**Kick-off: omnidirectional AGV with an industrial arm**

Builders of rail cars and ship sections drill, grind and weld workpieces too big to bring to a fixed robot. They want a battery vehicle that takes a six-axis arm to the work. We plan 12 a year. The arm is to be our own build, so that we can supply spares for 20 years.

**Work**
- 180 kg at an ISO 9409-1-125-6-M10 flange; 3,500 mm reach at the wrist centre.
- The wrist centre must reach from 0.5 to 3.5 m above the floor, 1.2 m out from either side.
- While working, the base stays within 0.5° of level on floors that slope 1 in 100.

**Travel**
- 30 m/min lengthwise and sideways, and turning on the spot.
- 3% ramps, 5 mm of unevenness under a wheel, 35 mm ground clearance.
- At most 2.7 m wide, 4.6 m long and 3.5 m high when travelling; 5.5 t with its load.
- Indoors, in grinding dust.

**Supply and interfaces**
- 51.2 V, 15 kW, with no trailing cable. Four hours at a mean draw of 5 kW, then an overnight charge from a 400 V, 16 A CEE outlet.
- Customers' programmers keep their standard controller cabinet: 820 × 560 × 960 mm, 3 × 400 V, 13.5 kVA. They use its door and pendant standing on the floor.
- Customers' fork trucks lift the vehicle from the side, with tines up to 200 × 80 mm at 1,350 mm centres.

**People**
There is no fence. The arm must stop before anyone can reach it, with distances to ISO 13855.

**Cost and shop**
Aim for €240,000 a vehicle in material and labour, and €60,000 for all special tooling. We are steel fabricators and machine fitters. Our press brake takes 4 m, our mills have three axes, and two fitters build one vehicle at a time.

The designer's answer:

**1. What the vehicle must hold**

I budget 4,530 kg, or 4,710 kg with payload: 46.2 kN. Stretched sideways, the loaded arm puts an estimated 20 kN m about its slewing axis A1 and moves the whole centre of mass about 0.43 m.

Driving needs 1.4 kN for the ramp, 1.8 kN for rolling at an assumed 4%, and 1.4 kN to accelerate at 0.3 m/s²: 4.6 kN.

**2. Moving sideways with four drives**

Four steered drive wheels would need eight motors, and would have to turn before each change of direction. Four Mecanum wheels need four motors.

- Each wheel is 406 mm across, with eight rollers at 45°.
- A 1.5 kW motor and a 100:1 gearbox give 430 N m. 430 / 0.203 = 2.1 kN a wheel, 8.5 kN in all.
- At 180°/s the rim runs at 38 m/min.
- A far wheel carries an estimated 1,350 kg, 13.2 kN. With the rollers' side force, the 60 mm axle sees 13.2 × 0.125 + 0.43 = 2.1 kN m at its first bearing, about 98 MPa. It is 42CrMo4.
- Lip seals keep dust out of the roller bearings.

**3. Keeping all four wheels on the floor**

On a rigid frame one wheel can lift, and a Mecanum vehicle then loses its direction. Each wheel therefore sits in a hinged welded box. The axle lies 200 mm from the hinge, so ±2° gives ±7 mm. The cylinder pushes at 400 mm and needs half the wheel load, 6.6 kN against 23 kN rated. The two near cylinders share an accumulator, so the vehicle rides on three points.

**4. Legs instead of ballast**

On those three points the tipping line passes about 0.50 m from the centre of mass, too close to 0.43 m. Four legs move it to about 0.98 m and leave 46.2 × 0.55 = 25 kN m for braking the arm. With ballast and the same reserve, the whole vehicle would weigh (20 + 25) / 0.50 = 90 kN, over 9 t.

- A 63 mm bore at 160 bar pushes about 50 kN. If two legs carried everything, they would average 23 kN, against 37 kN rated.
- The feet travel 56 mm above the floor and have 120 mm of stroke. A 1 in 100 slope takes about 40 mm across the diagonal.
- Ball swivels tilt 3°, so a sloping floor does not bend the rods. A rubber ring in each holds the foot level while it hangs.
- The far pair stands in an outrigger box within the length limit.

**5. An arm with its shoulder far forward**

With the shoulder over A1, the links would have to span all 3.5 m, and the payload alone would load A2 with 180 × 9.81 × 3.715 = 6.6 kN m. I put the shoulder 750 mm out, with links of 1,350 and 1,400 mm: 5.2 kN m for the same reach.

A1 stands on the centre line, on a pedestal whose top lies 1,070 mm above the floor, just above the deck. Upright, the arm would reach 4.6 m, so it travels folded over the deck at about 3.11 m. If A2 alone sank from there, the flange's rim would swing round at 1.35 m from the shoulder and strike the cabinet, whose top edge lies at 1.30 m. A2 needs that range beside the vehicle, so no fixed stop can prevent this; work zones in the controller keep the arm off cabinet and deck.

**6. Torque at each axis**

- **A1:** 4.5 kN m rated, 11 kN m peak. On a level deck it only accelerates the arm.
- **A2:** payload 5.2 and links about 7.3 kN m. A 40 kN balancer at a 177 mm lever takes off 7.1, which leaves 5.4 against 5.4 rated and 14 peak. With the lower arm 30° below level and the forearm level, the balancer's lever shrinks to 142 mm, and about 5.8 remains.
- **A3:** about 4.5 kN m against 4.7 rated.
- **A4, A5:** 1.3 kN m each holds 180 kg 0.74 m off the axis, less the wrist's own weight.
- **A6:** 0.7 kN m holds it 0.40 m off the axis.

Cycloidal reducers bring their own main bearings. The supplier must confirm A1's for 20 kN m.

**7. Wrist motors behind the elbow**

Three 11 kg motors at the wrist instead of behind the elbow would add about 0.6 kN m to A3, which has no room for it. Three concentric shafts carry their torque forward. Forearm and wrist housing are A356 for the same reason; base, column, lower arm and swing head are ductile iron.

**8. A stop for more than one turn**

A1 turns ±185°, so a fixed stop would block it. A lug on the column pushes a sliding dog in the base against honeycomb buffers. One that crushes over 80 mm would take 140 kN × 0.08 m = 11.2 kJ, against an estimated 11 kJ with the drive off. A drive that still pushes with 11 / 0.3 = 37 kN adds 3 kJ, which is too much for it. Two shorter buffers therefore stand in a row at each end, and together crush over 130 mm: (140 − 37) × 0.13 = 13.4 kJ against 11. The base's channel runs 131° round A1 to hold them.

**9. Carrying the arm's moment into the frame**

Two 80 × 160 × 5 mm beams run the frame's full length, up to the outrigger. The pedestal's 15 mm walls straddle both and lap the cross tubes. Eight M24 bolts hold the arm: at twice the static moment, with the arm stretched diagonally, the worst carries 23 kN, 65 MPa. Two further tubes, low across the frame, are the fork pockets, 260 × 110 mm clear.

**10. Cabinet low, batteries between the forks**

On the deck, the cabinet's top would stand at 2.0 m. It sits in an end recess instead, with its floor at 227 mm.

One 280 Ah pack holds 14.3 kWh, under three hours' work, so there are two. They roll in from the sides between the fork pockets. A 15 kVA inverter feeds the cabinet. Arm and wheels never run together.

Twelve motor and resolver cables rise through hollow A1; eight go on through the lower arm and over the elbow in conduit. Clamping grommets take twist and weight. Two hoses run to each leg and one to each suspension cylinder.

**11. Stopping before people arrive**

Flange reach 3.72 m, 0.5 m of tool and 1.97 m for a 0.5 s stop make 6.19 m. Six scanners with 5.5 m fields together cover 6.2 m round A1. At peak torque, however, the stretched arm needs about 0.9 s to stop from 123°/s. The controller therefore holds A1 to about 50°/s at full stretch. A2 has only 14 − 5.8 = 8.2 kN m left to brake a sinking arm, whose inertia about A2 is no larger than about A1. It is held to 50 × 8.2 / 11 = 37°/s.

**Making twelve a year**

- **Frame:** laser-cut plate, a flame-cut pedestal top and sawn tube, welded and stress-relieved. Only then are the arm's seat faced and the hinge lugs reamed in line.
- **Covers:** mostly 2 mm DC01, laser-cut and bent. The longest is 3,555 mm and fits the brake. One round hole places each side belt and deck side; slots take up the scatter.
- **Castings:** sand moulds, because dies would break the tooling budget. They have draft and 4 mm of stock on machined faces. One pattern serves both hands of wheel disc; the roller seats are milled on an angle plate, which suits three-axis mills.
- **Rollers:** turned C45 cores with polyurethane moulded on, 32 a vehicle from one mould shape.
- **Shafts and pins:** turned, or cut from ground bar and tube.
- **Wrist covers:** nylon powder printing, with no mould.
- **Bought:** motors, reducers, gearboxes, bearings, belts, cylinders and electrics. Three equal main motors and three equal wrist motors keep spares few.

**Assembly and service**

1. Weld, machine and paint the frame.
2. Build the drive modules and the wheels on the bench, pin the modules under the frame, and then fit the wheels.
3. Fit legs, batteries, electrics and covers, then lower in the cabinet.
4. Build the arm from the column outward. The wrist motors go in last, so that the long shafts can be backed up from behind.
5. Crane the arm onto its dowels, bolt it down, connect it, fill the gear oil and master the axes.

Four screws free any wheel or arm motor; at A2 and A3 the oil is drained first. An arm motor takes its brake along, so the arm must be propped before, and at A2 the balancer's pressure let off. Each battery's screws and plug are at its hatch.

**Check against the brief**

- **Payload:** met for holding. In the worst pose A2 needs about 5.8 kN m against 5.4 rated. Its 14 kN m peak covers short holds; in long ones the controller closes A2's motor brake, which holds 40 N m × 250 = 10 kN m. Missed for long moves about that pose, which are 7% over the rating; the balancer must pull at least 0.4 / 0.142 = 2.8 kN more, with the unloaded poses then worked out again, and the motor's warming is to be tested. A3 keeps only 4% on estimated weights, so those of forearm and wrist must be worked out from the model before release. A load centre ahead of the flange adds to both.
- **Reach:** met, 3,500 mm.
- **Working heights:** met; the two points lie 2.02 and 2.47 m from the shoulder, within 2.75 m.
- **Level within 0.5°:** to be tested under the moving arm. The stroke suffices, and the controller frees the arm within 0.3° and stops it past 0.5°.
- **Speed:** met lengthwise, 38 m/min; sideways slip to be tested. Diagonal travel gives only about 27 m/min.
- **Turning on the spot:** met by the rollers' diamond layout.
- **Ramp:** met, 8.5 kN against 4.6 kN.
- **Unevenness:** met, ±7 mm.
- **Clearance:** met at ride height, 45 mm under the scanners and 56 mm under the feet. If the suspension at the far end is fully in and at the other end fully out, the far feet sink by 13 mm and the far scanner by 11 mm. Even a foot at its full 3° tilt then keeps 56 − 13 − 8 = 35 mm; with rods 10 mm longer it would miss by 10 mm. The far scanner hangs 2 mm higher than the others and keeps 47 − 11 = 36 mm. Neither sum allows for flattening and wear of the treads; these must be measured, and feet and scanners raised to suit. The feet are sprung to hang level, as a tilted rim would rise to 76 mm, into the floor scanners' beam at 75 mm.
- **Size:** met, about 2.41 × 4.13 × 3.11 m, pendant included.
- **Mass:** met at 4,710 kg loaded. A tally of pieces comes 7% higher unladen, about 5,040 kg loaded, and still passes.
- **Dust:** missed in the power bay, where the inverter's cooling air comes up unfiltered through the open frame, past bare busbars. The bay must be closed below, with filtered inlets and an insulating cover over the busbars; the inverter's cooling then has to be worked out. The bearing seals are to be tested.
- **Supply:** met, 51.2 V and 15 kW, with no trailing cable: 293 A against the 400 A breaker.
- **Four hours:** met on capacity, 28.7 kWh against 20 kWh; losses to be tested.
- **Overnight charge:** met, about 6 h at 100 A.
- **Cabinet:** met, 820 × 560 × 960 mm, with 15 kVA for its 13.5 kVA and its door 0.46 to 1.14 m above the floor, the pendant hanging on it.
- **Tool flange:** met for bolt circle, 80 mm pilot and pin hole. Missed at the rim, which is 200 mm across against the standard's 160 mm, so tools that centre on the rim do not fit. The rim must be turned down to 160 mm, and the work zones round the cabinet then checked with it.
- **Fork lifting:** pockets met, 260 × 110 mm at 1,350 mm centres for tines of 200 × 80 mm; balance to be tested.
- **People:** to be tested; it depends on the speed limits for A1 and A2 and on the measured stopping time.
- **Own arm:** met for castings, shafts and other pieces made to our drawings. Twenty years' supply of the bought motors and reducers is still to be agreed.
- **Cost and tooling:** not costed; quotes and shop hours must be totalled against €240,000 and €60,000 before release. Sand castings, the shared disc pattern, bent covers and repeated motors serve them.

Weak spots that stay open: the treads work near their load limit, though the legs relieve them at a station, so their maker must confirm 13.2 kN on a single roller, or the rollers must grow; and the wheel discs may hide shrinkage voids, so the first castings are cut open. The A1 buffers serve once, and are renewed after a crash.

**Open points**

- The model that follows is still without the power bay's closed floor, filtered inlets and busbar cover, and without the flange's 160 mm rim. Release waits for them and for the inverter's cooling.
- It also waits for the measured stopping time, which must bear out the speed limits for A1 and A2, for A2's stronger balancer and the warming test of its motor, for the weights of forearm and wrist on A3, for the tread maker's confirmation, and for the totals of cost and tooling.

design.py (build123d, millimetres) builds the pieces and their assembly, and ends with product, the parts list, where each made piece names the folder of its shop programs. Its other words: bodies: what moves as one, the first standing still; joins: how the copies of a body hold; joints: a tree, each at 0 in the pose drawn; stops: copies that meet at the end of a range; loops: pins that close a linkage; couples: gears, screws, belts and cables; followers: pushed along until they touch; rolls: how it runs on the floor; cables: drawn only; order: each copy with the way it comes from, and how far; show: about six seconds of the product at work; along: threaded on before the wire is fixed; yearly: how many are made in a year; spec: the ratings, loads, sizes and flows of such a product; drives: what moves each axis; tools: tool points with their payload; tolerances: datums, sizes and fits that matter, by piece. Part 1 of 7:

FILE: design.py
"""Mecanum carrier with a six-axis shelf-type arm (180 kg, 3500 mm reach) and its controller cabinet.

Vehicle: x across, y from the cabinet end to the outrigger end, z up.
Arm links: X forward along the link, Y up, Z along the pitch axes toward the lower arm's side.
"""
import functools
import math
from bisect import bisect
from collections import defaultdict, namedtuple
from contextlib import contextmanager
from itertools import accumulate

from build123d import *


# ---- Standards, materials and finishes
PITCH = {3: 0.5, 4: 0.7, 5: 0.8, 6: 1, 8: 1.25, 10: 1.5, 12: 1.75, 14: 2, 16: 2, 18: 1.5, 20: 2.5, 24: 3}  # ISO 261; M18 is the oil plugs' fine thread
CLEAR = {3: 3.4, 4: 4.5, 5: 5.5, 6: 6.6, 8: 9, 10: 11, 12: 13.5, 16: 17.5, 20: 22, 24: 25}  # ISO 273
HEX_KEY = {3: 2.5, 4: 3, 5: 4, 6: 5, 8: 6, 10: 8, 12: 10, 16: 14, 20: 17}
Key = namedtuple("Key", "w h long sunk")  # DIN 6885 A
KEY_5, KEY_8, KEY_10 = Key(5, 5, 16, 3), Key(8, 7, 28, 4), Key(10, 8, 40, 5)
LOW_KEY = Key(5, 3, 20, 1.9)  # DIN 6885-3, for tubes
KEY_12, KEY_14, KEY_18 = Key(12, 8, 45, 5), Key(14, 9, 45, 5.5), Key(18, 11, 100, 7)
Bolts = namedtuple("Bolts", "pcd count d step", defaults=[0])  # with a step, in degrees, they stand in two opposite groups
Seal = namedtuple("Seal", "shaft outside wide")  # rotary shaft seals
SIDES = (1, -1)
DOWELS, WASHERS = {8: 24, 10: 20, 16: 32}, {8: (16, 1.6), 12: (24, 2.5), 16: (30, 3)}  # ISO 2338: length; ISO 7089: outside, thickness
DIAMOND_PINS = {8: (2, 0.05), 10: (2.5, 0.05), 16: (3.5, 0.1)}  # as long as the dowels: width of each land, play of the head
DIAMOND_FLAT, PIN_POSITION = 30, 0.1  # angle of their flats, and the position zone of a carrier seat's pin holes
PLUG_D, PLUG_LONG = 18, 10  # DIN 906
SNAP_RINGS = {15: (14.4, 1.2, 18), 40: (38.5, 1.5, 43)}  # plain rings for shafts, type SW: groove, thickness, outside
THIN_CORD, THICK_CORD = 2, 3  # O-rings
SET_SCREW = 8  # length of the set screws in hubs
KEY_TOP = 0.4  # room over a key
FIT = 0.05  # comes off the diameter of a spigot or pin
WIDE_FIT = 0.2  # the same for a large spigot in a milled bore
PRESS, SEAT_PRESS, LIGHT_PRESS = 0.03, 0.02, 0.01  # interference of hubs and bushes, of taper bearings, and of ball bearings
SLIP = 0.03  # play of a keyed hub that slides onto its shaft; in pulleys and mitre gears, retaining compound fills it
RUN = 0.05  # radial play inside a bought unit
STOCK = 4  # machining stock on castings
EDGE = 0.6  # lead-in chamfer of turned pieces

S235, S355, DC01, C45, CRMO = "mild steel S235", "structural steel S355", "steel DC01", "steel C45", "alloy steel 42CrMo4"
IRON, CAST_ALLOY, ALLOY, SHAFTING = "ductile iron", "aluminium A356", "aluminium 6061-T6", "hardened shaft steel"
ORANGE, GREY, DARK, BLACK, PALE = "#f5431f paint", "#73787a paint", "#41474b paint", "#1d1e20 paint", "#d9d6cc paint"

# ---- Bought units
# Cap screws are of class 12.9; all screws and set screws go in with medium thread locker
SCREW_KINDS = {"Cap screw": ("ISO4762", "blackened steel"), "Button screw": ("ISO7380", "blackened steel"), "Hexagon bolt": ("ISO4017", "zinc steel")}
BALL_BEARINGS = {"6002": (15, 32, 9, 30), "6006": (30, 55, 13, 120), "6010": (50, 80, 16, 260),  # bore, outside, width, grams
                 "6806": (30, 42, 7, 26), "6808": (40, 52, 7, 34), "6820": (100, 125, 13, 310)}
Taper = namedtuple("Taper", "bore outside wide cone cup grams")
TAPER_BEARINGS = {"30202": Taper(15, 35, 11.75, 11, 10, 50), "30212": Taper(60, 110, 23.75, 22, 19, 900)}
Servo = namedtuple("Servo", "name side long flange pilot pcd screw shaft reach key kg sold_as")
MAIN_MOTOR = Servo("Main motor", 186, 315, 16, 180, 215, 12, 38, 60, KEY_10, 30, "AC servo motor 400 V 5.5 kW, 27 N m, to 4500 rpm, with shaft seal, resolver and 24 V brake of 40 N m")
WRIST_MOTOR = Servo("Wrist motor", 126, 240, 12, 110, 130, 8, 24, 50, KEY_8, 11, "AC servo motor 400 V 2.5 kW, 11 N m, to 6000 rpm, with shaft seal, resolver and 24 V brake of 13 N m")
WHEEL_MOTOR = Servo("Wheel motor", 130, 260, 12, 110, 145, 8, 24, 50, KEY_8, 11, "servo motor 48 V 1.5 kW, 4.8 N m, 3000 rpm, with encoder and 24 V brake of 8 N m")
MOTOR_STATOR, MOTOR_BRAKE = 0.62, 0.85  # where stator and brake end, as shares of a motor's length
MOTOR_PLUG, MOTOR_PILOT = 18, 4.5  # height of a motor's sockets and of its pilot
Rating = namedtuple("Rating", "ratio rated peak speed")  # gear ratio, N m or N at the joint, degrees or mm a second

# ---- Vehicle: wheels and their modules. A module's origin is the wheel's centre, with z outward along the axle and y up
MIDDLE, WHEELBASE, TRACK = 1960, 2200, 1960
WHEEL_R, WHEEL_WIDE, ROLLERS, ROLLER_ANGLE = 203, 210, 8, 45
ROLLER_R, ROLLER_END_R, ROLLER_HALF, ROLLER_SEAT, NUT_SEAT, ROLLER_PIN = 40, 27.5, 95, 97, 115, 15
ROLLER_CONE, ROLLER_SEAL = 90.5, Seal(25, 35, 4)  # back of each bearing's cone, and the seal outside it
CORE_R, CORE_END_R, CORE_CROWN = 29, 21.5, 25  # steel inside the tread
TREAD_EDGE = 2
RIM_D, RIM_IN, DISH_MOUTH, DISH_FLOOR, HUB_HALF, WEB_T = 394, 62, 272, 226, 40, 15
HUB_SPIGOT, HUB_END, HUB_BOLTS, CAP_BOLTS, CAP_T = 130, 58, Bolts(186, 8, 12), Bolts(102, 6, 8), 8
HUB_DOWEL = 10  # between two screws; it clocks each disc, and with it the roller seats
AXLE_D, AXLE_COLLAR, AXLE_TAIL_D, AXLE_TAIL = 60, 75, 50, -345
AXLE_BEARINGS, AXLE_KEYS = (-125, -245), (0, -318)  # backs of the two cones, middles of the two keys
HOUSING_D, HOUSING_ENDS, HOUSING_BOLTS = 136, (-111, -261), Bolts(164, 6, 12)
UPRIGHTS, UPRIGHT_T, UPRIGHT_R = (-160, -440), 20, 98
SWING_ARM, SWING_T, SWING_RANGE, HINGE_DROP = 200, 20, 2, 50  # axle to hinge and to cylinder
SWING_WEB_X, SWING_WEB_TOP, SWING_WEB_T = 90, 80, 10  # the box between the uprights
PIN_D, PIN_END, BUSH_D, LUG_T, LUG_REACH, LUG_R = 25, 6, 32, 15, 60, 30
BUSH_LONG, FORK_PLAY, CLIP_PLAY = 25, 1, 0.4  # welded lugs stray by 0.3 each
STRUT_Z, STRUT_EYE = -290, 30
GEARBOX_SIDE, GEARBOX_LONG, GEARBOX_PILOT, GEARBOX_BOLTS = 142, 170, 130, Bolts(165, 4, 10)
WHEEL_RATING, LEG_RATING, STRUT_RATING = Rating(100, 430, 900, 180), Rating(1, 37000, 49000, 8), Rating(1, 23000, 31000, 10)

# ---- Vehicle: frame
FRAME_HALF, FRAME_LOW, FRAME_TOP, FRAME_NEAR, FRAME_FAR, PLATE_T = 1090, 95, 590, 170, 3600, 8
INSIDE = FRAME_HALF - PLATE_T
WALL_T = 15  # walls that the swing hinges and the outrigger bend
ARCH_R = 222
FORK_OUT, FORK_WIDE, FORK_HIGH, FORK_Z, FORK_WALL = 675, 270, 120, 175, 5
HATCH_WIDE, HATCH_LOW, HATCH_TOP, FLOOR_T = 650, 148, 342, 8  # battery tunnel
BEAM_X, BEAM_WIDE, BEAM_HIGH, TUBE, TUBE_WALL = 480, 80, 160, 100, 5
BEAM_TOP = FRAME_TOP - TUBE
AXLES = [MIDDLE + s * WHEELBASE / 2 for s in (-1, 1)]
CROSS_TUBES = (AXLES[0] + SWING_ARM, 1640, 2260, AXLES[1] - SWING_ARM, 3500)
HINGE_WALLS = [MIDDLE + s * (WHEELBASE / 2 + SWING_ARM + LUG_REACH + WALL_T / 2) for s in (-1, 1)]
RECESS_HALF, RECESS_FRONT, RECESS_BACK, RECESS_LOW, RECESS_TOP, RECESS_FLOOR, SILL_TOP, RECESS_T = 420, 45, 640, 185, 616, 227, 295, 5
BOOM_HALF, BOOM_END, BOOM_TOP, BOOM_T, BOOM_LID_T = 1190, 4090, 506, 6, 4  # outrigger box at the far end
NEAR_LEGS, FAR_LEGS, LEG_PLATE_Z, LEG_PLATE_T = (895, 330), (1060, 3850), 110, 20
LEG_STROKE, LEG_BOLTS, FOOT_D, FOOT_Z, SOLE_T = 120, Bolts(150, 4, 16), 290, 56, 12
SWIVEL_HIGH, SWIVEL_BALL, SWIVEL_CENTRE, SWIVEL_FLANGE_T, SWIVEL_BOLTS, SWIVEL_TILT = 42, 36, 21, 6, Bolts(76, 3, 8), 3
ARM_Y, ARM_Z = 2580, 1070  # A1 on the vehicle, and the top of the pedestal
PEDESTAL_HALF, PEDESTAL_ENDS, PEDESTAL_T, PEDESTAL_WALL = 470, (-390, 470), 40, 15
GUNWALE_IN, GUNWALE_OUT, RAIL_T, RAIL_WIDE = 1050, 1165, 8, 70
FORMERS = (HINGE_WALLS[0], *CROSS_TUBES[:4], HINGE_WALLS[1])
TRAY_T, TRAY_HALF, POWER_TRAY, PUMP_TRAY = 6, 760, (760, 2120), (3090, 3560)

# ---- Vehicle: covers, measured on the sheet's hidden side
SHEET_T, BELT_BEND = 2, 5  # and the inside radius of the long belts' bends
BELT_HALF, BELT_Z0, BELT_Z1, BELT_IN, BELT_BACK, BELT_TIP, BELT_TOP_TIP = 1199, 622, 861, 171, 156, 3555, 3380
SKIRT_LEAN, SKIRT_TOP, SKIRT_HEM, SKIRT_LOW, BAR_TOP = 0.207, 598, 433, LEG_PLATE_Z, 190
SKIRT_SEAM, SKIRT_TOE, SKIRT_ENDS, CORNER_TOP_X, CORNER_LOW_X = 480, 250, (3535, 3475), 785, 968
SKIRT_SCREW_Z, SKIRT_SCREWS, CORNER_SCREW_X = 497, [368 + 471 * k for k in range(7)], 1115
GREY_HALF, GREY_FRONT, GREY_LEAN, GREY_RAKE = 1010, 175, 0.49, 0.667
HOOD_Z, HOOD_END, DECK_Z, DECK_START, DECK_END, LID_HALF = 1181, 645, 1046, 796, FRAME_FAR, 862
FASCIA_X, FASCIA_Z, LAMP_X, LAMP_END = 775, 697, (851, 1070), 265
FASCIA_CHEEK_T = 3
CREASE_Z, FLARE = (1025, 835), 4  # each deck side's tail is creased outward
PANEL_Y, PANEL_Z, PANEL_DEEP = (1690, 2155), (660, 825), 42  # pocket of the operator panel
BELT_RAIL_X, DECK_RAIL_X = 965, 865
BELT_SCREWS, GREY_SCREWS = [480 + 560 * k for k in range(6)], [900 + 650 * k for k in range(5)]
COVER_SLOT = 8  # length of the screw slots in belts and deck sides
LID_SEAMS = (DECK_START, 1490, ARM_Y + PEDESTAL_ENDS[0] - 4, ARM_Y + PEDESTAL_ENDS[1] + 4, DECK_END - 4)

# ---- Arm: axes
SHOULDER_OUT, SHOULDER_UP, LOWER_ARM, ELBOW_OFFSET, FOREARM, FLANGE_OUT = 750, 590, 1350, 41, 1400, 215
A2_POSE, A3_POSE = -119, 129  # controller angles of the travelling pose; the other axes stand at 0
# The arm's own ranges; on the vehicle the controller's work zones keep it off the deck and the cabinet
RANGES = {"A1": (-185, 185), "A2": (-120 - A2_POSE, 70 - A2_POSE), "A3": (-120 - A3_POSE, 155 - A3_POSE),
          "A4": (-350, 350), "A5": (-125, 125), "A6": (-350, 350)}
MAIN_AXES = ("A1", "A2", "A3")
RATINGS = {"A1": Rating(210, 4500, 11000, 123), "A2": Rating(250, 5400, 14000, 107), "A3": Rating(220, 4700, 11000, 112),
           "A4": Rating(81, 1300, 2700, 179), "A5": Rating(81, 1300, 2700, 172), "A6": Rating(121, 700, 1700, 219)}

# ---- Arm: cycloidal reducers. z = 0 is the carrier's bolt face; the case's flange lies between z = f0 and f1
Reducer = namedtuple("Reducer", "flange body carrier long f0 f1 bore case_bolts carrier_bolts pilot dowels kg")
REDUCERS = {"A1": Reducer(560, 470, 400, 110, 12, 42, 90, Bolts(520, 20, 16), Bolts(340, 16, 16), 140, Bolts(340, 2, 16), 135),
            "A2": Reducer(450, 380, 330, 110, 20, 48, 42, Bolts(416, 24, 16), Bolts(276, 16, 16), MAIN_MOTOR.pilot, Bolts(276, 2, 16), 100),
            "A3": Reducer(340, 280, 240, 100, 18, 43, 26, Bolts(310, 16, 12), Bolts(144, 12, 16), 100, Bolts(208, 2, 16), 52),
            "A4": Reducer(232, 190, 170, 85, 12, 32, 66, Bolts(211, 12, 8), Bolts(148, 8, 12, 20), 0, Bolts(148, 2, 10), 16),
            "A5": Reducer(200, 165, 130, 80, 56, 68, 30, Bolts(183, 12, 8), Bolts(100, 8, 10, 24), 56, Bolts(100, 1, 10), 13.5),
            "A6": Reducer(206, 160, 136, 62, 9, 39, 30, Bolts(182, 12, 8), Bolts(100, 12, 8), 0, Bolts(100, 1, 8), 11)}
INPUT_KG = {"A1": 0.6, "A2": 1.8, "A3": 2.1, "A4": 0.8, "A5": 0.5, "A6": 1}
PILOT_HIGH, A5_SCREW_SUNK = 6, 16  # a carrier's pilot stands on its bolt face; A4 is centred in its bore and A6 on its rim
# The rooms of the three main reducers are sealed. Filled with gear oil ISO VG 150 up to their filler plugs in the travelling pose, they keep a fifth or more of air
FILLER_ANGLE = 38  # on the lower arm's hub and head: 23 degrees above level in that pose
CENTRE_SEAL, A3_INPUT_SEAL = Seal(100, 120, 12), Seal(24, 40, 7)  # on the cable tube of A1, and on the long input gear of A3
Gauge = namedtuple("Gauge", "angle r z")  # a mastering cartridge's seat, seen from the case; its feeler finds a notch in the carrier in the travelling pose
GAUGES = {"A1": Gauge(270, 280, 27), "A2": Gauge(270, 236, 80), "A3": Gauge(0, 170, 30), "A4": Gauge(180, 116, 22), "A5": Gauge(90, 123, 64), "A6": Gauge(180, 103, 18)}
GAUGE_THREAD, FEELER_HOLE = 10, 6
CRANK_GEAR = 14  # height of the spur gears on a main reducer's eccentric shafts
A1_PINION_OUT, INPUT_SLEEVE, INPUT_SCREW_Z = 165, 58, 22

# ---- Arm: base. Its plan, right half, at the foot and at the top
BASE_FOOT = [(270, -350), (415, -160), (415, 340), (300, 415)]
BASE_TOP = [(235, -280), (360, -116), (360, 225), (245, 300)]
BASE_HIGH, BASE_SEAT, BASE_SOLE, BASE_WALL = 168, 180, 22, 16
BASE_BOLTS = [(s * x, y) for s in SIDES for x, y in ((303, -312), (388, -200), (415, 270), (230, 412))]  # M24
BASE_DOWELS = [(s * 385, 60) for s in SIDES]
# The A1 stop lies behind the ring. A lug of the column pushes its dog along a channel round A1, so that A1 can pass half a turn either way
Sector = namedtuple("Sector", "inner outer half")  # radii about A1, and half the angle
DOG_ANGLE, DOG_PLAY, CHANNEL_DEEP, CHANNEL_CORNER, DOG_HIGH, DOG_COVER_T = 27, 0.2, 50, 10, 90, 10
RING_LUG, DOG_POST, DOG_HALF, DOG_BUFFER_HALF, DOG_CRUSH = Sector(288, 317, 6), Sector(291, 330, 5), 11, 9.4, 24.9
OVERRUN = 1  # the stops of A1 to A3 meet their buffers so many degrees past the range
DOG_TRAVEL = RANGES["A1"][1] + OVERRUN - 180 + RING_LUG.half + DOG_POST.half  # to each side
CHANNEL = Sector(250, 350, DOG_TRAVEL + DOG_HALF + 4 * DOG_BUFFER_HALF)  # two buffers stand in a row at each end
CHANNEL_BOSS, DOG_COVER = Sector(216, 384, CHANNEL.half + 7), Sector(222, 382, CHANNEL.half + 5)
CHANNEL_TOP = BASE_HIGH - STOCK
CHANNEL_FLOOR, RING_LUG_LOW = CHANNEL_TOP - CHANNEL_DEEP, CHANNEL_TOP + DOG_COVER_T + 4
DOG_COVER_SCREWS = [(angle, r) for r in (236, 366) for angle in (-62, -43, -24, -12, 0, 12, 24, 43, 62)]
BOX_X, BOX_WIDE, BOX_DEEP, BOX_LOW, BOX_HIGH, BOX_BACK, BOX_WALL, BOX_LID_T = 90, 300, 95, 8, 300, 321, 4, 3  # connector box
BOX_PLUGS = [(-60, 274), (-60, 230), (-105, 115)]  # spare cable entries in its lid

# ---- Arm: column. Rows: x, y from and to, z from and to, fullness, widest line
COLUMN_MID, COLUMN_WALL = -120, 16
COLUMN_BODY = [(-245, 372, 630, -162, 48, 3.5, COLUMN_MID), (-205, 338, 680, -192, 85, 3.8, COLUMN_MID), (-130, 325, 700, -207, 100, 4, COLUMN_MID),
               (100, 325, 712, -225, 100, 4, COLUMN_MID), (290, 340, 745, -222, 90, 4, COLUMN_MID), (490, 362, 780, -215, -34, 3.5, COLUMN_MID), (720, 400, 780, -200, -50, 3, COLUMN_MID)]
COLUMN_SPAR = [(-140, 300, 400, -235, -60, 3, COLUMN_MID), (-30, 300, 500, -276, -60, 3.5, COLUMN_MID), (110, 325, 645, -280, -60, 4, COLUMN_MID),
               (240, 385, 715, -285, -55, 4, COLUMN_MID), (430, 400, 785, -285, -50, 4.5, COLUMN_MID), (620, 372, 818, -280, -44, 4.5, COLUMN_MID),
               (745, 368, 820, -268, -42, 4.5, COLUMN_MID), (972, 368, 816, -240, -42, 4.5, COLUMN_MID)]
RING_D, RING_LOW, RING_HIGH, RING_FLOOR = 570, 222, 330, 352
RING_POCKET = 232, 262, 292  # foot, shoulder and top of the T-shaped pockets between the ring's bolt bosses
RING_CEILING = RING_FLOOR - 28
SHOULDER_FACE, SHOULDER_WALL = -28, 34  # the A2 reducer's seat
MOTOR_WINDOW = ((SHOULDER_OUT, SHOULDER_UP, 170), (SHOULDER_OUT - 160, SHOULDER_UP, 75))
REAR_WINDOW = ((30, 640, 14), (-105, 622, 24), (-95, 530, 20))
HARNESS_PORT = (-40, 460, 80)  # x, y, diameter
HARNESS_D, CONDUIT_D = 52, 58
COLUMN_BOSS, SERVICE_THREAD = (170, 574, -285), 8  # tapped bosses take the user's hose brackets
STOP_PIN = (-250, 395, -120)
BALANCER_PIVOT, BALANCER_CRANK = (-175, 600), (0, 180)
BALANCER_PIN, BALANCER_EYE, BALANCER_SEAT = 50, 40, 175  # pin diameter, eye width, z of the faces that carry the pins
BALANCER_SOCKET, BALANCER_PIN_TOP, BALANCER_COLLAR, BALANCER_SPACER_T, BALANCER_PLAY = 40, 52, 64, 4, 0.4
BUFFER_D = 70
A2_BUFFER, A3_BUFFER = (150, 275, 18), (19.5, 248, 184)  # angle and radius about the axis, and z of the seat
BALANCER_Z = BALANCER_SEAT + BALANCER_SPACER_T + (BALANCER_EYE + BALANCER_PLAY) / 2

# ---- Arm: lower arm
LINK_MID, LINK_WALL = 265, 12
LINK_ROWS = [(65, -172, 128, 70, 372, 6, LINK_MID), (200, -166, 125, 66, 380, 6, LINK_MID), (360, -152, 114, 104, 386, 6, LINK_MID),
             (620, -136, 108, 160, 388, 6, LINK_MID), (1040, -132, 112, 186, 378, 6, LINK_MID), (1230, -144, 138, 191, 360, 4.5, LINK_MID),
             (1505, -155, 155, 196, 340, 4, LINK_MID)]
HUB_D, HUB_BACK, HEAD_D = 464, 150, 350
HUB_LUG_R, HUB_LUG_WIDE, HUB_LUG_TOP = 296, 44, 112
LINK_INLET_Z, LINK_NECK_D, LINK_NECK_TOP = 305, 112, 385  # the harness goes in at the lower end, and out through a neck on the A3 axis
LINK_VENT = (930, 20, 44)
HUB_BLEND = ((15, -228, -150, 50, 122), (265, -148, -110, 108, 146))  # a rib from the hub's rim runs out on the link's flank: x, y from and to, z from and to

# ---- Arm: forearm. Its origin lies on A4, under A3
FOREARM_BACK, FOREARM_NOSE, FOREARM_WALL = -255, 1063, 14
FOREARM_ROWS = [(FOREARM_BACK - STOCK, -130, 218, -152, 152, 4.5, 0), (-130, -130, 212, -148, 140, 4.5, 0), (100, -124, 172, -140, 128, 4, 0),
                (240, -124, 172, -134, 126, 3, 0), (450, -126, 122, -122, 122, 2.2, 0), (700, -127, 116, -120, 120, 2, 0),
                (FOREARM_NOSE + STOCK, -119, 119, -119, 119, 2, 0)]
ELBOW_FACE, ELBOW_WALL, ELBOW_MOTOR_FACE = 135, 30, -150
FOREARM_GUSSET = ((90, -106, 20, -147), (530, -72, -10, -94))  # it runs out forward from the motor pad: x, y from and to, z
FOREARM_BOSSES = (280, 8, -136), (416, 8, -127)
FOREARM_CREST, CREST_Z, CREST_T = [(-20, 100), (215, 100), (140, 258), (40, 266)], 100, 28  # a rounded lug over the elbow
HARNESS_CLAMP, CLAMP_TURN, CLAMP_D, CLAMP_FOOT = (255, 205, 100), 45, 60, 45
CONDUIT_ARCH = (5, 375, 570)  # angle, radius and z about A3 of the corner from which the conduit comes down, in the sector that the lower arm never sweeps
BULKHEAD, BULKHEAD_T, BULKHEAD_RELIEF, MOTOR_PLATE_T = -120, 26, 2, 20
# The A4 and A5 motors turn their tubes through toothed belts, 2:1, which run dry at 16 m/s and pull 250 N at the rated torque
MOTOR_TEETH, TUBE_TEETH, MOTOR_BELT_TEETH, MOTOR_CENTRES, MOTOR_ANGLE = 40, 80, 122, 150, 27
PULLEY_FRONTS, BELT_ROOM = {"A4": -130, "A5": -163}, (108, 59)  # the flanged faces of each belt's pulleys; the room's radius round the tubes and round each motor
MOTOR_TENSIONER, TENSIONER_POST = (92, 47.5), 22  # along and beside the line from tube to motor
Retainer = namedtuple("Retainer", "d hole screws")
RETAINERS = {"6010": Retainer(112, 72, Bolts(96, 4, 5)), "6808": Retainer(80, 48, Bolts(66, 4, 5))}
RETAINER_T, RETAINER_NIP = 3, 0.1  # each outer ring stands so far out of the bulkhead, and its retainer clamps it
HUB_STEP = 0.2  # a hub's ground seat lies so far under its tube's size
HUB_START, HUB_END_Z, HUB_BORE = -269, -220, WRIST_MOTOR.shaft + SLIP  # pulley shafts on the motor shafts
PULLEY_SHAFT_D, PULLEY_SHAFT_COLLAR, PULLEY_SHAFT_BORE, PULLEY_SHAFT_END = 40, 46, 32, -108
COUPLING_STEP, COUPLING_END = -224, -195
PLATE_PLAN, PLATE_CORNER = (-146, 146, -124, 216), 62
PLATE_SCREWS = [(s * z, y) for s in SIDES for z, y in ((28, 205), (132, 70), (126, -50), (70, -106))]
PLATE_DOWELS = [(s * 130, 10) for s in SIDES]
Shaft = namedtuple("Shaft", "d bore start end keys")
DRIVE_SHAFTS = {"A4": Shaft(50, 41, -159, 1040, (-142, 1024)), "A5": Shaft(30, 22, -192, 1217, (-177, 1203)),
                "A6": Shaft(15, 0, -223, 1304, (-208, 1280))}
SHAFT_LEAD, SLEEVE_LEAD = (0.5, 2), 2  # depth and length of the cone at each shaft's ends, and the chamfer that leads the A4 tube into its reducer
STEADIES, STEADY_WIDE, OUTER_TUBE = {"A5": (500,), "A6": (190, 560, 930)}, 4, {"A5": "A4", "A6": "A5"}  # bearings that keep the inner shafts from whirling
A6_SEAL = Seal(15, 23, 3)  # keeps the mitre gears' grease out of the A5 tube

# ---- Arm: wrist. Its origin lies where A4, A5 and A6 meet
WRIST_BACK, WRIST_FLANGE_D, WRIST_FLANGE_T, NECK_D = -305, 232, 22, 110
QUILL_COLLAR, QUILL_COLLAR_T, SHIM_T = 98, 10, 1
CROSS_BACK = 151  # the cross shafts lie this far behind A5
CHEEK_R, CHEEK_TAIL_R, CHEEK_IN, CHEEK_OUT, CHEEK_FLOOR, CHEEK_CORE = 123, 64, 59, 112, 90, 195
CHEEK_BEVEL = 14, 30  # the cheeks' inner edges make room for the swing head at the ends of its range
COVER_HIGH, COVER_WALL = 42, 3
COVER_SCREWS = [(112 * math.cos(math.radians(a)), 112 * math.sin(math.radians(a))) for a in (35, 100, -100, -35)] + [(-112, s * 74) for s in SIDES]
HEAD_HALF, HEAD_FACE, HEAD_RIM = 55, 160, 206
A5_FACE = CHEEK_FLOOR - REDUCERS["A5"].f0  # the A5 reducer reaches into the swing head
CARTRIDGE_D, CARTRIDGE_SEAT, CARTRIDGE_FLANGE, CARTRIDGE_BOLTS = 88, 97, 116, Bolts(102, 4, 5)
TRUNNION_SPIGOT, TRUNNION_TOP, TRUNNION_BOLTS = 56, 102, Bolts(78, 6, 8)
CROSS_SHAFT, CROSS_BEARINGS = Shaft(15, 0, 20, 146, (36.5, 132)), (61, 101)
Mitre = namedtuple("Mitre", "module teeth wide hub back")
LARGE_MITRE, SMALL_MITRE = Mitre(2.5, 32, 12, 50, 60), Mitre(2, 24, 10, 34, 45)
MITRE_SCREW, BACKLASH = 7, 0.15  # from the hub's back to its set screw; play of the teeth
BELT_PITCH, BELT_TEETH, PULLEY_TEETH, BELT_WIDE, BELT_T, BELT_CORDS, BELT_Z = 5, 109, 48, 25, 1.75, 0.57, 132.5  # 5 mm round tooth
PULLEY_HALF, PULLEY_FLANGE, TENSIONER_DROP = BELT_WIDE / 2 + 1, BELT_WIDE / 2 + 3, BELT_Z - CHEEK_OUT  # from a belt's middle to its pulleys' faces and its tensioner's seat
TENSIONER_X, TENSIONER_DIP, TENSIONER_D, TENSIONER_THROW, TENSIONER_HIGH = -103, 13, 32, 3, 35  # the dip takes up the 3 mm of slack that the belt goes on with
TOOL_RECESS = 6  # it centres the flange on the A6 carrier
TOOL_FLANGE_D, TOOL_FLANGE_T, TOOL_PILOT, TOOL_BOLTS = 200, 22, 80, Bolts(125, 6, 10)  # ISO 9409-1-125-6-M10
A6_FACE = FLANGE_OUT - TOOL_FLANGE_T + TOOL_RECESS

# ---- Cabinet, controls and sensors
CABINET_WIDE, CABINET_DEEP, CABINET_HIGH, CABINET_FRONT = 820, 560, 960, 56
DOOR_X, DOOR_Z, DOOR_T = (-256, 404), (456, 1135), 20
DOOR_SCREWS, LOCK_SCREWS = [(392, 1080), (392, 510), (-234, 755)], [(-234, 705), (-234, 805)]
HOLDER_SCREWS = [(x, 822) for x in (115, 280)]
CABINET_FEET = [(s * 370, y) for s in SIDES for y in (260, 560)]
CABINET_PLUGS = {"supply": -190, "safety": -90, "motors": 70, "data": 180, "pendant": 290}  # x of each plug under the door
PLUG_Y, PLUG_Z = 150, 400
PENDANT_X, PENDANT_Z, COIL_X, COIL_Z, COIL_R = 165, 985, 235, 585, 118
INLET_Z, RESET_BUTTON = 168, (214, 146)
HMI_CUTOUT, HMI_SCREWS, FITTING_DEEP = (192, 138), (206, 120), 36
PANEL_BUTTONS = [(s * 150, v) for s in SIDES for v in (55, 0, -55)]
SCANNER_X, SCANNER_Y = 1020, 3870
SCANNER_FIELD = 5500  # the fields end 6200 or more from A1: 3720 to the flange, 500 of tool, and the 1970 that ISO 13855 asks for a stop in 0.5 s
SCANNER_PORTS, GROMMET_D = [(s * (SCANNER_X - 190), SCANNER_Y) for s in SIDES], 20
FLOOR_SCANNER_Z, FAR_SCANNER_LIFT, SCANNER_PAD_T = 125, 2, 15  # four scanners hang under the frame, and look out under its edge 75 above the floor; the far one hangs higher, as that end sinks most
FAR_STOP_X, FAR_STOP_Z = 760, 900
READER_FEET = [(s * 80, 590) for s in SIDES]

# ---- Units under the covers: what carries each, its size, and where it stands
Unit = namedtuple("Unit", "shelf wide long high screw places")
UNITS = {"Battery": Unit("Battery floor", 900, 560, 172, 8, [(s * 560, MIDDLE) for s in SIDES]),
         "Inverter": Unit("Power tray", 640, 400, 300, 6, [(0, 1080)]),
         "Charger": Unit("Power tray", 240, 340, 140, 6, [(-590, 1040)]),
         "Power switch box": Unit("Power tray", 300, 200, 150, 6, [(0, 1830)]),
         "Dc converter": Unit("Power tray", 130, 220, 65, 6, [(-590, 1900)]),
         "Wheel driver": Unit("Power tray", 110, 180, 70, 6, [(x, 1460) for x in (640, -640, 480, -480)]),
         "Vehicle controller": Unit("Power tray", 260, 110, 90, 6, [(560, 1810)]),
         "Inclinometer": Unit("Power tray", 70, 60, 35, 6, [(-300, 1750)]),
         "Hydraulic pack": Unit("Pump tray", 620, 240, 260, 6, [(0, 3310)]),
         "Pump contactor": Unit("Pump tray", 130, 100, 90, 6, [(-480, 3310)]),
         "Laser scanner": Unit("Outrigger lid", 110, 110, 135, 4, [(s * SCANNER_X, SCANNER_Y) for s in SIDES])}
FLOOR_SCANNER = Unit("Scanner pad", 110, 110, 80, 6, [(780, MIDDLE), (-780, MIDDLE), (520, HINGE_WALLS[0] - WALL_T / 2 - 65), (0, FRAME_FAR + WALL_T + 65)])
SHELVES = {"Battery floor": HATCH_LOW, "Power tray": FRAME_TOP + TRAY_T, "Pump tray": FRAME_TOP + TRAY_T, "Outrigger lid": BOOM_TOP + BOOM_LID_T}
FOOT_EAR, FOOT_T = 24, 4
GUIDE_WIDE, GUIDE_HIGH, GUIDE_PLAY, BATTERY_EAR_T, BATTERY_ROLLER = 25, 30, 3, 6, 30  # the bars that the batteries run between
TRAY_PORTS, PORT_X, PORT_Y, PORT_R = [(0, 2030), (290, 1390), (-290, 1390)], 90, 45, 25
EARTH_POINTS = [(-400, y) for y in (830, 960, 1200)]  # of inlet, charger and inverter
BUSBAR_LONG, BUSBAR_WIDE, BUSBAR_T, BUSBAR_YS, BUSBAR_POSTS, INSULATOR_HIGH = 360, 30, 10, (1430, 1545), (-160, 160), 40
BUSBAR_TAPS = range(-90, 91, 30)
LUG_PALM, LUG_MOUTH, FUSE_T = 2, Pos(0, 22, 26), 10
FUSE_HOLE, FUSE_COLLAR_D, FUSE_COLLAR_T = 11, 18, 3
BOARD_LONG, BOARD_WIDE, BOARD_T, BOARD_HOLES, BOARD_LIFT = 120, 80, 1.6, (110, 70), 10
BOARD_PLACE, BOARD_ROW, BOARD_OUTPUTS = (560, 2000), 33, [16 * k - 40 for k in range(6)]
BOARD_INPUTS = {"supply": -40, "control": 14}
DECK_PORTS = [(x, ARM_Y - BOX_BACK - BOX_DEEP / 2 - 8) for x in (-190, -150)]  # the arm's two cables come up here


# ======== Features ========
HERE, FLIP, CUT = Location(), Rot(180, 0, 0), Mode.SUBTRACT
UP, DOWN, RIGHT, LEFT, NEAR, FAR = (0, 0, 1), (0, 0, -1), (1, 0, 0), (-1, 0, 0), (0, -1, 0), (0, 1, 0)
FEATURES = []  # the machined features of the piece in hand, in the order in which they are cut


def up(z):
    return Pos(0, 0, z)


def facing(origin, z, x=None):
    """A place whose z points out of the material."""
    return Location(Plane(origin, x_dir=x, z_dir=z))


def bolt_circle(at, pcd, count, first=None):
    first = 180 / count if first is None else first
    return [at * Rot(0, 0, first + 360 * k / count) * Pos(pcd / 2, 0, 0) for k in range(count)]


def corners(at, dx, dy):
    return [at * Pos(i * dx / 2, j * dy / 2, 0) for i in SIDES for j in SIDES]


def radial(angle, r, z):
    """A place on a round face that looks away from the z axis."""
    return Rot(0, 0, angle) * facing((r, 0, z), RIGHT, UP)


def polar(angle, r, z):
    return Rot(0, 0, angle) * Pos(r, 0, z)


def point(at, x=0, y=0, z=0):
    return [round(v, 4) for v in (at * Pos(x, y, z)).position]


def heading(at, x=0, y=0, z=1):
    return [round(v, 8) for v in ((at * Pos(x, y, z)).position - at.position).normalized()]


def chamfered(profile, edge):
    """The (radius, z) profile with its square outer corners broken."""
    points = [Vector(p) for p in profile]
    sense = sum(a.cross(b).Z for a, b in zip(points, points[1:] + points[:1]))
    out = []
    for a, b, c in zip(points[-1:] + points, points, points[1:] + points[:1]):
        u, v = (b - a).normalized(), (c - b).normalized()
        square = abs(u.dot(v)) < 1e-6 and u.cross(v).Z * sense > 0
        if edge and square and b.X > 0 and min((b - a).length, (c - b).length) > 2.2 * edge:
            out += [b - u * edge, b + v * edge]
        else:
            out.append(b)
    return [(p.X, p.Y) for p in out]


def spun(profile):
    return Solid.revolve(Face(Wire.make_polygon([(r, 0, z) for r, z in profile])), 360, Axis.Z)


def turned(*profile, at=HERE, edge=EDGE, mode=Mode.ADD):
    """Revolves a (radius, z) profile."""
    profile = chamfered(profile, edge)
    FEATURES.append(dict(kind="profile", points=profile))
    with BuildSketch(Plane.XZ) as half:
        Polygon(*profile, align=None)
    revolve((at * half.sketch).faces(), Axis(at.position, heading(at)), mode=mode)


def disc(d, z0, z1, at=HERE, hole=0, edge=0, mode=Mode.ADD):
    solid = spun(chamfered([(hole / 2, z0), (d / 2, z0), (d / 2, z1), (hole / 2, z1)], edge))
    add([place * solid for place in (at if isinstance(at, list) else [at])], mode=mode)


def block(x0, x1, y0, y1, z0, z1, r=0, at=HERE, mode=Mode.ADD):
    """A box whose edges along z are rounded by r."""
    with BuildSketch(Plane(((x0 + x1) / 2, (y0 + y1) / 2, z0))) as plan:
        RectangleRounded(x1 - x0, y1 - y0, r) if r else Rectangle(x1 - x0, y1 - y0)
    solid = Solid.extrude(plan.sketch.face(), Vector(0, 0, z1 - z0))
    add([place * solid for place in (at if isinstance(at, list) else [at])], mode=mode)


def outline(points, r=0):
    with BuildSketch() as plan:
        Polygon(*points, align=None)
        if r:
            fillet(plan.vertices(), r)
    return plan.sketch.face()


def drafted_block(long, wide, deep, at):
    """A cast lug whose top lies at that place, and which grows by its draft toward -z."""
    rim = lambda z, more: at * up(z) * outline([(i * (long / 2 + more), j * (wide / 2 + more)) for i, j in ((1, 1), (-1, 1), (-1, -1), (1, -1))], 6 + more)
    loft([rim(0, 0), rim(-deep, deep * math.tan(math.radians(1.5)))], ruled=True)


def belted(*circles):
    """The outline of a band drawn tight round circles (x, y, radius), given anticlockwise; one of negative radius presses on its back."""
    touch = []
    for (x0, y0, r0), (x1, y1, r1) in zip(circles, circles[1:] + circles[:1]):
        touch.append(math.atan2(y1 - y0, x1 - x0) - math.acos((r0 - r1) / math.hypot(x1 - x0, y1 - y0)))
    on = lambda c, a: (c[0] + c[2] * math.cos(a), c[1] + c[2] * math.sin(a), 0)
    edges = []
    for k, circle in enumerate(circles):
        a, b = touch[k - 1], touch[k]
        edges.append(Edge.make_three_point_arc(on(circle, a), on(circle, a + (b - a) % math.copysign(math.tau, circle[2]) / 2), on(circle, b)))
        edges.append(Edge.make_line(on(circle, b), on(circles[(k + 1) % len(circles)], b)))
    return Face(Wire(edges))


def sector(inner, outer, half, r=0):
    """A part of a ring about the z axis, even about +x, with corners of radius r."""
    with BuildSketch() as plan:
        with BuildLine():
            arcs = [CenterArc((0, 0), radius, -half, 2 * half) for radius in (outer, inner)]
            for end in (0, 1):
                Line(arcs[0] @ end, arcs[1] @ end)
        make_face()
        if r:
            fillet(plan.vertices(), r)
    return plan.sketch.face()


def prism(face, z0, z1, at=HERE, mode=Mode.ADD):
    extrude(at * up(z0) * face, z1 - z0, dir=heading(at), mode=mode)


def cut_round(kind, places, profile, **sizes):
    places = places if isinstance(places, list) else [places]
    FEATURES.append(dict(kind=kind, places=places, **sizes))
    tool = spun(profile)
    add([place * tool for place in places], mode=CUT)


def drill(places, d, depth, blind=False, kind="drill"):
    """Holes of full diameter to that depth; a blind one ends in the drill's point."""
    cut_round(kind, places, [(0, 0), (d / 2, 0), (d / 2, -depth), (0, -depth - 0.3 * d * blind)], d=d, depth=depth, blind=blind)


def ream(places, d, depth, blind=False):
    drill(places, d, depth, blind, "ream")


def tap(places, d, depth, blind=True):
    """Tapped holes; a blind one is drilled three pitches past its thread."""
    core, drilled = d - PITCH[d], depth + 3 * PITCH[d]
    foot = [(core / 2, -depth), (core / 2, -drilled), (0, -drilled - 0.3 * core)] if blind else [(0, -depth)]
    cut_round("tap", places, [(0, 0), (d / 2, 0), (d / 2, -depth), *foot], d=d, depth=depth, blind=blind)


def bore(places, d, depth, core=0, lead=0, fine=False):
    """A milled round seat, opened from a hole of diameter core, with a lead-in chamfer; one that has it is always finished fine."""
    mouth = [(d / 2 + lead, 0), (d / 2, -lead)] if lead else [(d / 2, 0)]
    cut_round("bore", places, [(0, 0), *mouth, (d / 2, -depth), (0, -depth)], d=d, depth=depth, core=core, lead=lead, fine=fine or lead > 0)


def spot_face(places, d, core=0, stock=STOCK):
    """Takes the stock off a round face."""
    cut_round("face", places, [(0, 0), (d / 2, 0), (d / 2, stock + 1), (0, stock + 1)], d=d, core=core, stock=stock)


def washer_seats(places, d):
    """Takes the stock off under each washer with a long flat-bottomed cutter."""
    cut_round("seat", places, [(0, 0), (d / 2, 0), (d / 2, STOCK + 1), (0, STOCK + 1)], d=d, stock=STOCK)


def oil_ports(places, wall):
    """Tapped for a plug, and drilled on through a thick wall."""
    if wall <= 2 * PLUG_LONG:
        tap(places, PLUG_D, wall, blind=False)
    else:
        tap(places, PLUG_D, PLUG_LONG + 4)
        drill(places, 10, wall)


def dowel_holes(places, d):
    ream(places, d, DOWELS[d] / 2 + 2, blind=True)


def pocket(places, long, wide, depth, r):
    """A milled pocket, long along x, with corners of radius r; a keyseat where r is half its width."""
    places = places if isinstance(places, list) else [places]
    FEATURES.append(dict(kind="pocket", places=places, long=long, wide=wide, depth=depth, r=r))
    with BuildSketch() as plan:
        SlotOverall(long, wide) if 2 * r == wide else RectangleRounded(long, wide, r)
    tool = Solid.extrude(plan.sketch.face(), Vector(0, 0, -depth))
    add([place * tool for place in places], mode=CUT)


def channel(at, s, depth):
    """A milled pocket, the sector s about that place."""
    FEATURES.append(dict(kind="sector", places=[at], sector=s, depth=depth))
    prism(sector(*s, CHANNEL_CORNER), -depth, 0, at, CUT)


def key_place(d, z):
    """On the +x side of a shaft that runs along z."""
    return facing((d / 2, 0, z), RIGHT, UP)


def opposite_key(d, z):
    """On the -x side of a shaft or hub that runs along z."""
    return facing((-d / 2, 0, z), LEFT, UP)


def keyseat(key, d, *zs):
    pocket([key_place(d, z) for z in zs], key.long, key.w, key.sunk, key.w / 2)


def keyway(key, d, z0, z1):
    top = d / 2 + key.h - key.sunk + KEY_TOP
    FEATURES.append(dict(kind="keyway", w=key.w, to=top, span=(z0, z1)))
    block(0, top, -key.w / 2, key.w / 2, z0, z1, mode=CUT)


def fitted_key(key, at):
    with BuildSketch() as plan:
        SlotOverall(key.long, key.w)
    prism(plan.sketch.face(), -key.sunk, key.h - key.sunk, at)


def hexagon(across, z0, z1, at=HERE, mode=Mode.ADD):
    with BuildSketch() as plan:
        RegularPolygon(across / 2, 6, major_radius=False)
    prism(plan.sketch.face(), z0, z1, at, mode)


def tooth_flank(module, teeth, backlash, steps):
    """(radius, half angle) up one flank of a 20 degree involute tooth, from root to tip."""
    pitch, pressure = module * teeth / 2, math.radians(20)
    base, root, tip = pitch * math.cos(pressure), pitch - 1.25 * module, pitch + module
    involute = lambda a: math.tan(a) - a
    half = (math.pi * module / 2 - backlash) / (2 * pitch) + involute(pressure)
    radii = [root + (tip - root) * k / steps for k in range(steps + 1)]
    return [(r, half - involute(math.acos(min(base / r, 1)))) for r in radii]


def toothed(flank, teeth, first=0):
    """A wheel's outline; first is where its first tooth stands, in pitches from +x."""
    tooth = [(r, -a) for r, a in flank] + flank[::-1]
    turns = [(k + first) * math.tau / teeth for k in range(teeth)]
    return Wire.make_polygon([(r * math.cos(t + a), r * math.sin(t + a), 0) for t in turns for r, a in tooth])

def folded(t, outward, *facets, r=2, relief=0):
    """Sheet of thickness t over flat facets, bent at inside radius r wherever two share an edge.
    The corners lie on its hidden side; outward says where the first facet's visible side looks."""
    rims = [[Vector(p) for p in facet] for facet in facets]
    normal = lambda rim: sum((a.cross(b) for a, b in zip(rim, rim[1:] + rim[:1])), Vector()).normalized()
    edge_at = lambda rim, p, q: next((k for k in range(len(rim)) if rim[k - 1] == p and rim[k] == q), None)
    if normal(rims[0]).dot(Vector(outward)) < 0:
        rims[0].reverse()
    strips, solids = defaultdict(list), []
    for j, child in enumerate(rims[1:], 1):
        i, k = next((i, k) for i in range(j) for k in range(len(rims[i])) if rims[i][k - 1] in child and rims[i][k] in child)
        parent = rims[i]
        p, q = parent[k - 1], parent[k]
        if edge_at(child, q, p) is None:
            child.reverse()
        m, along, n = edge_at(child, q, p), (q - p).normalized(), normal(parent)
        angle = math.atan2(n.cross(normal(child)).dot(along), n.dot(normal(child)))
        radius = r if angle > 0 else -r - t
        setback = radius * math.tan(angle / 2)
        inward = {i: n.cross(along), j: along.cross(normal(child))}
        for owner, u in inward.items():
            a, b = p - along * 3 * setback, q + along * 3 * setback
            strips[owner].append(Face(Wire.make_polygon([a - u, b - u, b + u * setback, a + u * setback])))
        lost = lambda way, side, u: setback * side.dot(way) / side.dot(u) if side.dot(u) > 1e-6 else 0
        start = max(relief, lost(along, parent[k - 2] - p, inward[i]), lost(along, child[(m + 1) % len(child)] - p, inward[j]))
        end = max(relief, lost(-along, parent[(k + 1) % len(parent)] - q, inward[i]), lost(-along, child[m - 2] - q, inward[j]))
        a, b = p + along * start + inward[i] * setback, q - along * end + inward[i] * setback
        lip = Face(Wire.make_polygon([a, b, b + n * t, a + n * t]))
        solids.append(Solid.revolve(lip, abs(math.degrees(angle)), Axis(a - n * radius, along * math.copysign(1, angle))))
    for k, rim in enumerate(rims):
        flat = max((Face(Wire.make_polygon(rim)) - strips[k]).faces(), key=lambda f: f.area)
        solids.append(Solid.extrude(flat, normal(rim) * t))
    add(solids[0].fuse(*solids[1:], tol=1e-4) if solids[1:] else solids)


# ======== Sculpted bodies ========
def section(x, y0, y1, z0, z1, n, mid, slope, side):
    """The outline across X at x: y0 to y1 wide at height mid, z0 to z1 high. n: 2 an ellipse, 3 full, 6 nearly square; (above, below) if they differ. Both halves lean in from mid by slope, the draft."""
    y, half, edges = (y0 + y1) / 2, (y1 - y0) / 2, []
    for high, power in zip((z1 - mid, z0 - mid), n if isinstance(n, tuple) else (n, n)):
        if abs(high) < 1e-6:
            edges.append(Edge.make_line((x, y1, mid), (x, y0, mid)))
            continue
        lean = min(slope * abs(high), 0.6 * half)
        turns = [k * math.pi / 400 for k in range(401)]
        rise = [abs(math.sin(t)) ** (2 / power) if 0 < k < 400 else 0 for k, t in enumerate(turns)]
        fine = [Vector(x, y + (half - lean * r) * math.copysign(abs(math.cos(t)) ** (2 / power), math.cos(t)), mid + high * r) for t, r in zip(turns, rise)]
        run = [0, *accumulate((b - a).length for a, b in zip(fine, fine[1:]))]
        spots = [(bisect(run, s := run[-1] * k / 12) - 1, s) for k in range(1, 12)]
        points = [fine[0], *(fine[i] + (fine[i + 1] - fine[i]) * ((s - run[i]) / (run[i + 1] - run[i])) for i, s in spots), fine[-1]]
        ways = [Vector(0, -lean, way * high).normalized() * (run[-1] / 12) for way in (1, -1)]
        edges.append(Edge.make_spline(points, ways, parameters=list(range(13)), scale=False))
    return Wire([edges[side < 0], Edge.make_line((x, y0, mid), (x, y1, mid))] if side else edges)


def rounded(s, depth, how):
    """Rows that close the end s over depth: a "dome", a barrel about "y" or "z" (which narrows at its tip, for draft), or "flat" with an edge of that radius."""
    x, y0, y1, z0, z1, n, mid = s
    y, out = (y0 + y1) / 2, []
    for f in (0.12, 0.2, 0.3, 0.4, 0.5, 0.6, 0.7, 0.8, 0.87, 0.93, 0.97, 0.99, 1):
        fy, fz = {"dome": (f, f), "y": (1, f), "z": (f, 1 - (1 - f) ** 4 * 1.3), "flat": (1, 1)}[how]
        edge = abs(depth) * (1 - f) * (how == "flat")
        out.append((x + depth * (1 - math.sqrt(1 - f * f)), y + (y0 - y) * fy + edge, y + (y1 - y) * fy - edge, mid + (z0 - mid) * fz + edge, mid + (z1 - mid) * fz - edge, n, mid))
    return out


def even(rows):
    """Rows at even steps, on curves that pass through the given ones and never overshoot them: a loft through uneven sections bulges."""
    flat = [(*r[:5], *(r[5] if isinstance(r[5], tuple) else (r[5], r[5])), r[6]) for r in rows]
    steps = [math.hypot(b[0] - a[0], max(abs(v - u) for u, v in zip(a[1:5], b[1:5]))) for a, b in zip(flat, flat[1:])]
    rates = [[(v - u) / h for u, v in zip(a, b)] for a, b, h in zip(flat, flat[1:], steps)]
    slopes = [rates[0], *([2 * p * q / (p + q) if p * q > 0 else 0 for p, q in zip(a, b)] for a, b in zip(rates, rates[1:])), rates[-1]]
    out, count = [], min(max(round(sum(steps) / 15), 20), 40)
    for i in range(count):
        s, k = i * sum(steps) / (count - 1), 0
        while k < len(steps) - 1 and s > steps[k]:
            s, k = s - steps[k], k + 1
        t, h = s / steps[k], steps[k]
        r = [(1 + 2 * t) * (1 - t) ** 2 * a + t * (1 - t) ** 2 * h * p + t * t * (3 - 2 * t) * b + t * t * (t - 1) * h * q for a, b, p, q in zip(flat[k], flat[k + 1], slopes[k], slopes[k + 1])]
        out.append((*r[:5], (r[5], r[6]), r[7]))
    return out


def laid(rows, wall, start, end, past):
    rows = [(*r[:5], r[5] if len(r) > 5 else 2.5, r[6] if len(r) > 6 else (r[3] + r[4]) / 2) for r in rows]
    if wall:
        slope = lambda k, i: (rows[min(k + 1, len(rows) - 1)][i] - rows[max(k - 1, 0)][i]) / (rows[min(k + 1, len(rows) - 1)][0] - rows[max(k - 1, 0)][0])
        rows = [(r[0], *(r[i] + wall * math.hypot(1, slope(k, i)) * (1 if i % 2 else -1) for i in range(1, 5)), *r[5:]) for k, r in enumerate(rows)]
    for way, how in ((1, start), (-1, end)):
        first, rest = (rows[0], rows[1:]) if way > 0 else (rows[-1], rows[-2::-1])
        first = (first[0] + way * (wall if how else -past * bool(wall)), *first[1:])
        rows = ((rounded(first, way * max(how[0] - wall, 1), how[1]) if how else [first]) + rest)[::way]
    return even(rows)


def body(rows, wall=0.0, start=None, end=None, side=0, past=1.0, draft=1.5, at=Plane.XY):
    """A smooth solid along X through rows (x, y0, y1, z0, z1, n, mid); n and mid may be left off; mid = z0 (a flat bottom) is for solid bodies with square or dome ends only.
    start, end: (depth, "dome", "y", "z" or "flat") closes that end inside the first or last x, round or with an edge radius, and the next row lies further in than depth; None cuts it square and leaves it open.
    With wall: the room inside, which runs past an open end. side: 1 or -1 gives only what lies above or below mid; a room then reaches 1 past it, so that a half shell is the one less the other. at: where X, Y and Z lie."""
    rows = [(*r[:6], r[6] - side * bool(wall)) for r in laid(rows, wall, start, end, past)]
    near = [(rows[max(k - 1, 0)], rows[min(k + 1, len(rows) - 1)]) for k in range(len(rows))]
    steep = [min(math.hypot(1, max(abs(b[1] - a[1]), abs(b[2] - a[2])) / (b[0] - a[0])), 4) for a, b in near]
    return Solid.make_loft([at * section(*r, math.tan(math.radians(draft)) * s, side) for r, s in zip(rows, steep)])


def faceted_room(rows, wall, start=None, end=None, facets=16):
    """The room inside a body as a core of flat facets, which a plain core box makes."""
    ways = [Vector(0, math.cos(k * math.tau / facets), math.sin(k * math.tau / facets)) for k in range(facets)]
    rims = []
    for row in laid(rows, wall, start, end, 1)[::3]:
        rim = section(*row, 0.03, 0).positions([k / 80 for k in range(80)])
        sides = [(way, max(way.dot(p) for p in rim) + 0.5) for way in ways]
        rims.append(Wire.make_polygon([Vector(row[0], 0, 0) + (u * b - v * a).cross(Vector(-1, 0, 0)) / u.cross(v).X for (u, a), (v, b) in zip(sides, sides[1:] + sides[:1])]))
    return Solid.make_loft(rims, ruled=True)


# ======== Parts list and order of assembly ========
PIECES, PLACES, BODIES = {}, defaultdict(list), defaultdict(list, frame=[])
JOINS, JOINTS, COUPLES, LOOPS, STOPS, FOLLOWERS, DRIVES, CABLES, ORDER = ([] for _ in range(9))
BENCHES = [ORDER]


def listed(**entry):
    """Enters the piece that a make_ function builds in the parts list, under that function's name."""
    def enter(make):
        folder = make.__name__.removeprefix("make_")
        PIECES[folder.replace("_", " ").capitalize()] = entry if "bought" in entry else {"folder": folder, **entry}
        return functools.cache(make)
    return enter


def made(material, finish, **more):
    return listed(material=material, finish=finish, **more)


def bought(name, finish, grams, material="steel", **more):
    return listed(bought=name, material=material, finish=finish, grams=grams, **more)


def threads(places, d, depth, male=False, pitch=None):
    return [{"male": male, "d": d, "pitch": pitch or PITCH[d], "from": point(at), "to": point(at, z=-depth)} for at in places]


def copy_of(piece, on, at):
    PLACES[piece].append(at)
    BODIES[on].append(f"{piece}-{len(PLACES[piece])}")
    return BODIES[on][-1]


def put(piece, on, at, way=None, travel=150, **joins):
    """Fits one copy to the body on. It comes from way, or down its own z; weld=, press= and the like name what it is joined to."""
    name = copy_of(piece, on, at)
    BENCHES[-1].append({"put": [name], "from": list(way or heading(at)), "travel": travel})
    for how, others in joins.items():
        JOINS.extend([name, other, how] for other in ([others] if isinstance(others, str) else others))
    return name


def put_unit(at, way, travel, *parts):
    """Fits the parts (piece, body) of one bought unit in one step."""
    names = [copy_of(piece, on, at) for piece, on in parts]
    BENCHES[-1].append({"put": names, "from": list(way), "travel": travel})
    return names


def screw(d, length, on, places, grip=0, kind="Cap screw", singly=False):
    """Drives screws into the places, through what is grip thick."""
    piece = f"{kind} M{d}x{length}"
    standard, finish = SCREW_KINDS[kind]
    PIECES[piece] = {"bought": f"{standard} M{d}x{length}", "finish": finish}
    names = [copy_of(piece, on, at * up(grip)) for at in places]
    for batch in [[name] for name in names] if singly else [names]:
        BENCHES[-1].append({"put": batch, "from": heading(places[0]), "travel": length + 3})
    return names


def set_screw(d, on, at):
    """Locks a hub: its tip bears on the shaft at that place."""
    piece = f"Set screw M{d}x{SET_SCREW}"
    PIECES[piece] = {"bought": f"ISO4026 M{d}x{SET_SCREW}", "finish": "blackened steel"}
    put(piece, on, at * up(SET_SCREW), travel=30)


def by_path(*moves):
    """The last step takes these straight moves, told from its place outward."""
    BENCHES[-1][-1] = {"put": BENCHES[-1][-1]["put"], "path": [list(move) for move in moves]}


def put_in_place(piece, on, at, how):
    BENCHES[-1].append({"put": [copy_of(piece, on, at)], "in_place": how})
    return BODIES[on][-1]


@contextmanager
def aside(name, way, travel):
    """What is put inside this block is built on a bench, and then fitted as one."""
    BENCHES.append([])
    yield
    steps = BENCHES.pop()
    ORDER.append({"group": name, "steps": steps})
    BENCHES[-1].append({"put": ["@" + name], "from": list(way), "travel": travel})


def joint(name, on, at, moves=None, kind="hinge", **more):
    JOINTS.append({"name": name, "type": kind, "on": on, "moves": moves or name, "at": point(at), "axis": heading(at), **more})


def couple(follows, drive, ratio, follower, driver, **more):
    COUPLES.append({"follows": follows, "drive": drive, "ratio": ratio, "between": [follower, driver], **more})


def drive(name, by, rating, **more):
    DRIVES.append({"joint": name, "by": list(by), "rated": rating.rated, "peak": rating.peak, "speed": rating.speed, "brake": True, **more})


def cable(d, *route, finish="black rubber", within=0):
    """Lays a cable through corner points and rounds each corner, as widely as the conduit that it lies within; a body's name holds for the points after it."""
    on, stops = "frame", []
    for item in route:
        if isinstance(item, str):
            on = item
        else:
            stops.append((on, Vector(*item)))
    legs = [b - a for (_, a), (_, b) in zip(stops, stops[1:])]
    needs = [0, *[math.tan(math.radians(u.get_angle(v)) / 2) + 1e-3 for u, v in zip(legs, legs[1:])], 0]
    room = [0.94 * leg.length / (a + b + 1e-6) for leg, a, b in zip(legs, needs, needs[1:])]
    through = [(*stops[0], legs[0])]
    for k, (on, corner) in enumerate(stops[1:-1]):
        reach = needs[k + 1] * min(room[k], room[k + 1], 8 * max(d, within))
        through += [(on, corner - legs[k].normalized() * reach, legs[k]), (on, corner + legs[k + 1].normalized() * reach, legs[k + 1])]
    through.append((*stops[-1], legs[-1]))
    CABLES.append({"d": d, "finish": finish, "through": [[on, [round(v, 2) for v in at], [round(v, 4) for v in way.normalized()]] for on, at, way in through]})


def lead(socket, straight=50):
    """The last two points of a cable that ends in that socket."""
    return point(socket, z=straight), point(socket)


# ======== Standard parts ========
@functools.cache
def make_cap_screw(d, length):
    with BuildPart() as part:
        turned((0, -length), (d / 2, -length), (d / 2, 0), (0.75 * d + (d < 12) / 2, 0), (0.75 * d + (d < 12) / 2, d), (0, d), edge=0)
        hexagon(HEX_KEY[d], 0.45 * d, d, mode=CUT)
    return part.part


@functools.cache
def make_button_screw(d, length):
    with BuildPart() as part:
        turned((0, -length), (d / 2, -length), (d / 2, 0), (0.875 * d, 0), (0.8 * d, 0.22 * d), (0.4 * d, 0.55 * d), (0, 0.55 * d), edge=0)
        hexagon(0.6 * d, 0.2 * d, d, mode=CUT)
    return part.part


@functools.cache
def make_hexagon_bolt(d, length):
    with BuildPart() as part:
        disc(d, -length, 0)
        hexagon(1.5 * d, 0, 0.625 * d)
    return part.part


@functools.cache
def make_set_screw(d):
    with BuildPart() as part:
        disc(d, -SET_SCREW, 0, edge=EDGE)
        hexagon(d / 2, -SET_SCREW / 3, 0, mode=CUT)
    return part.part
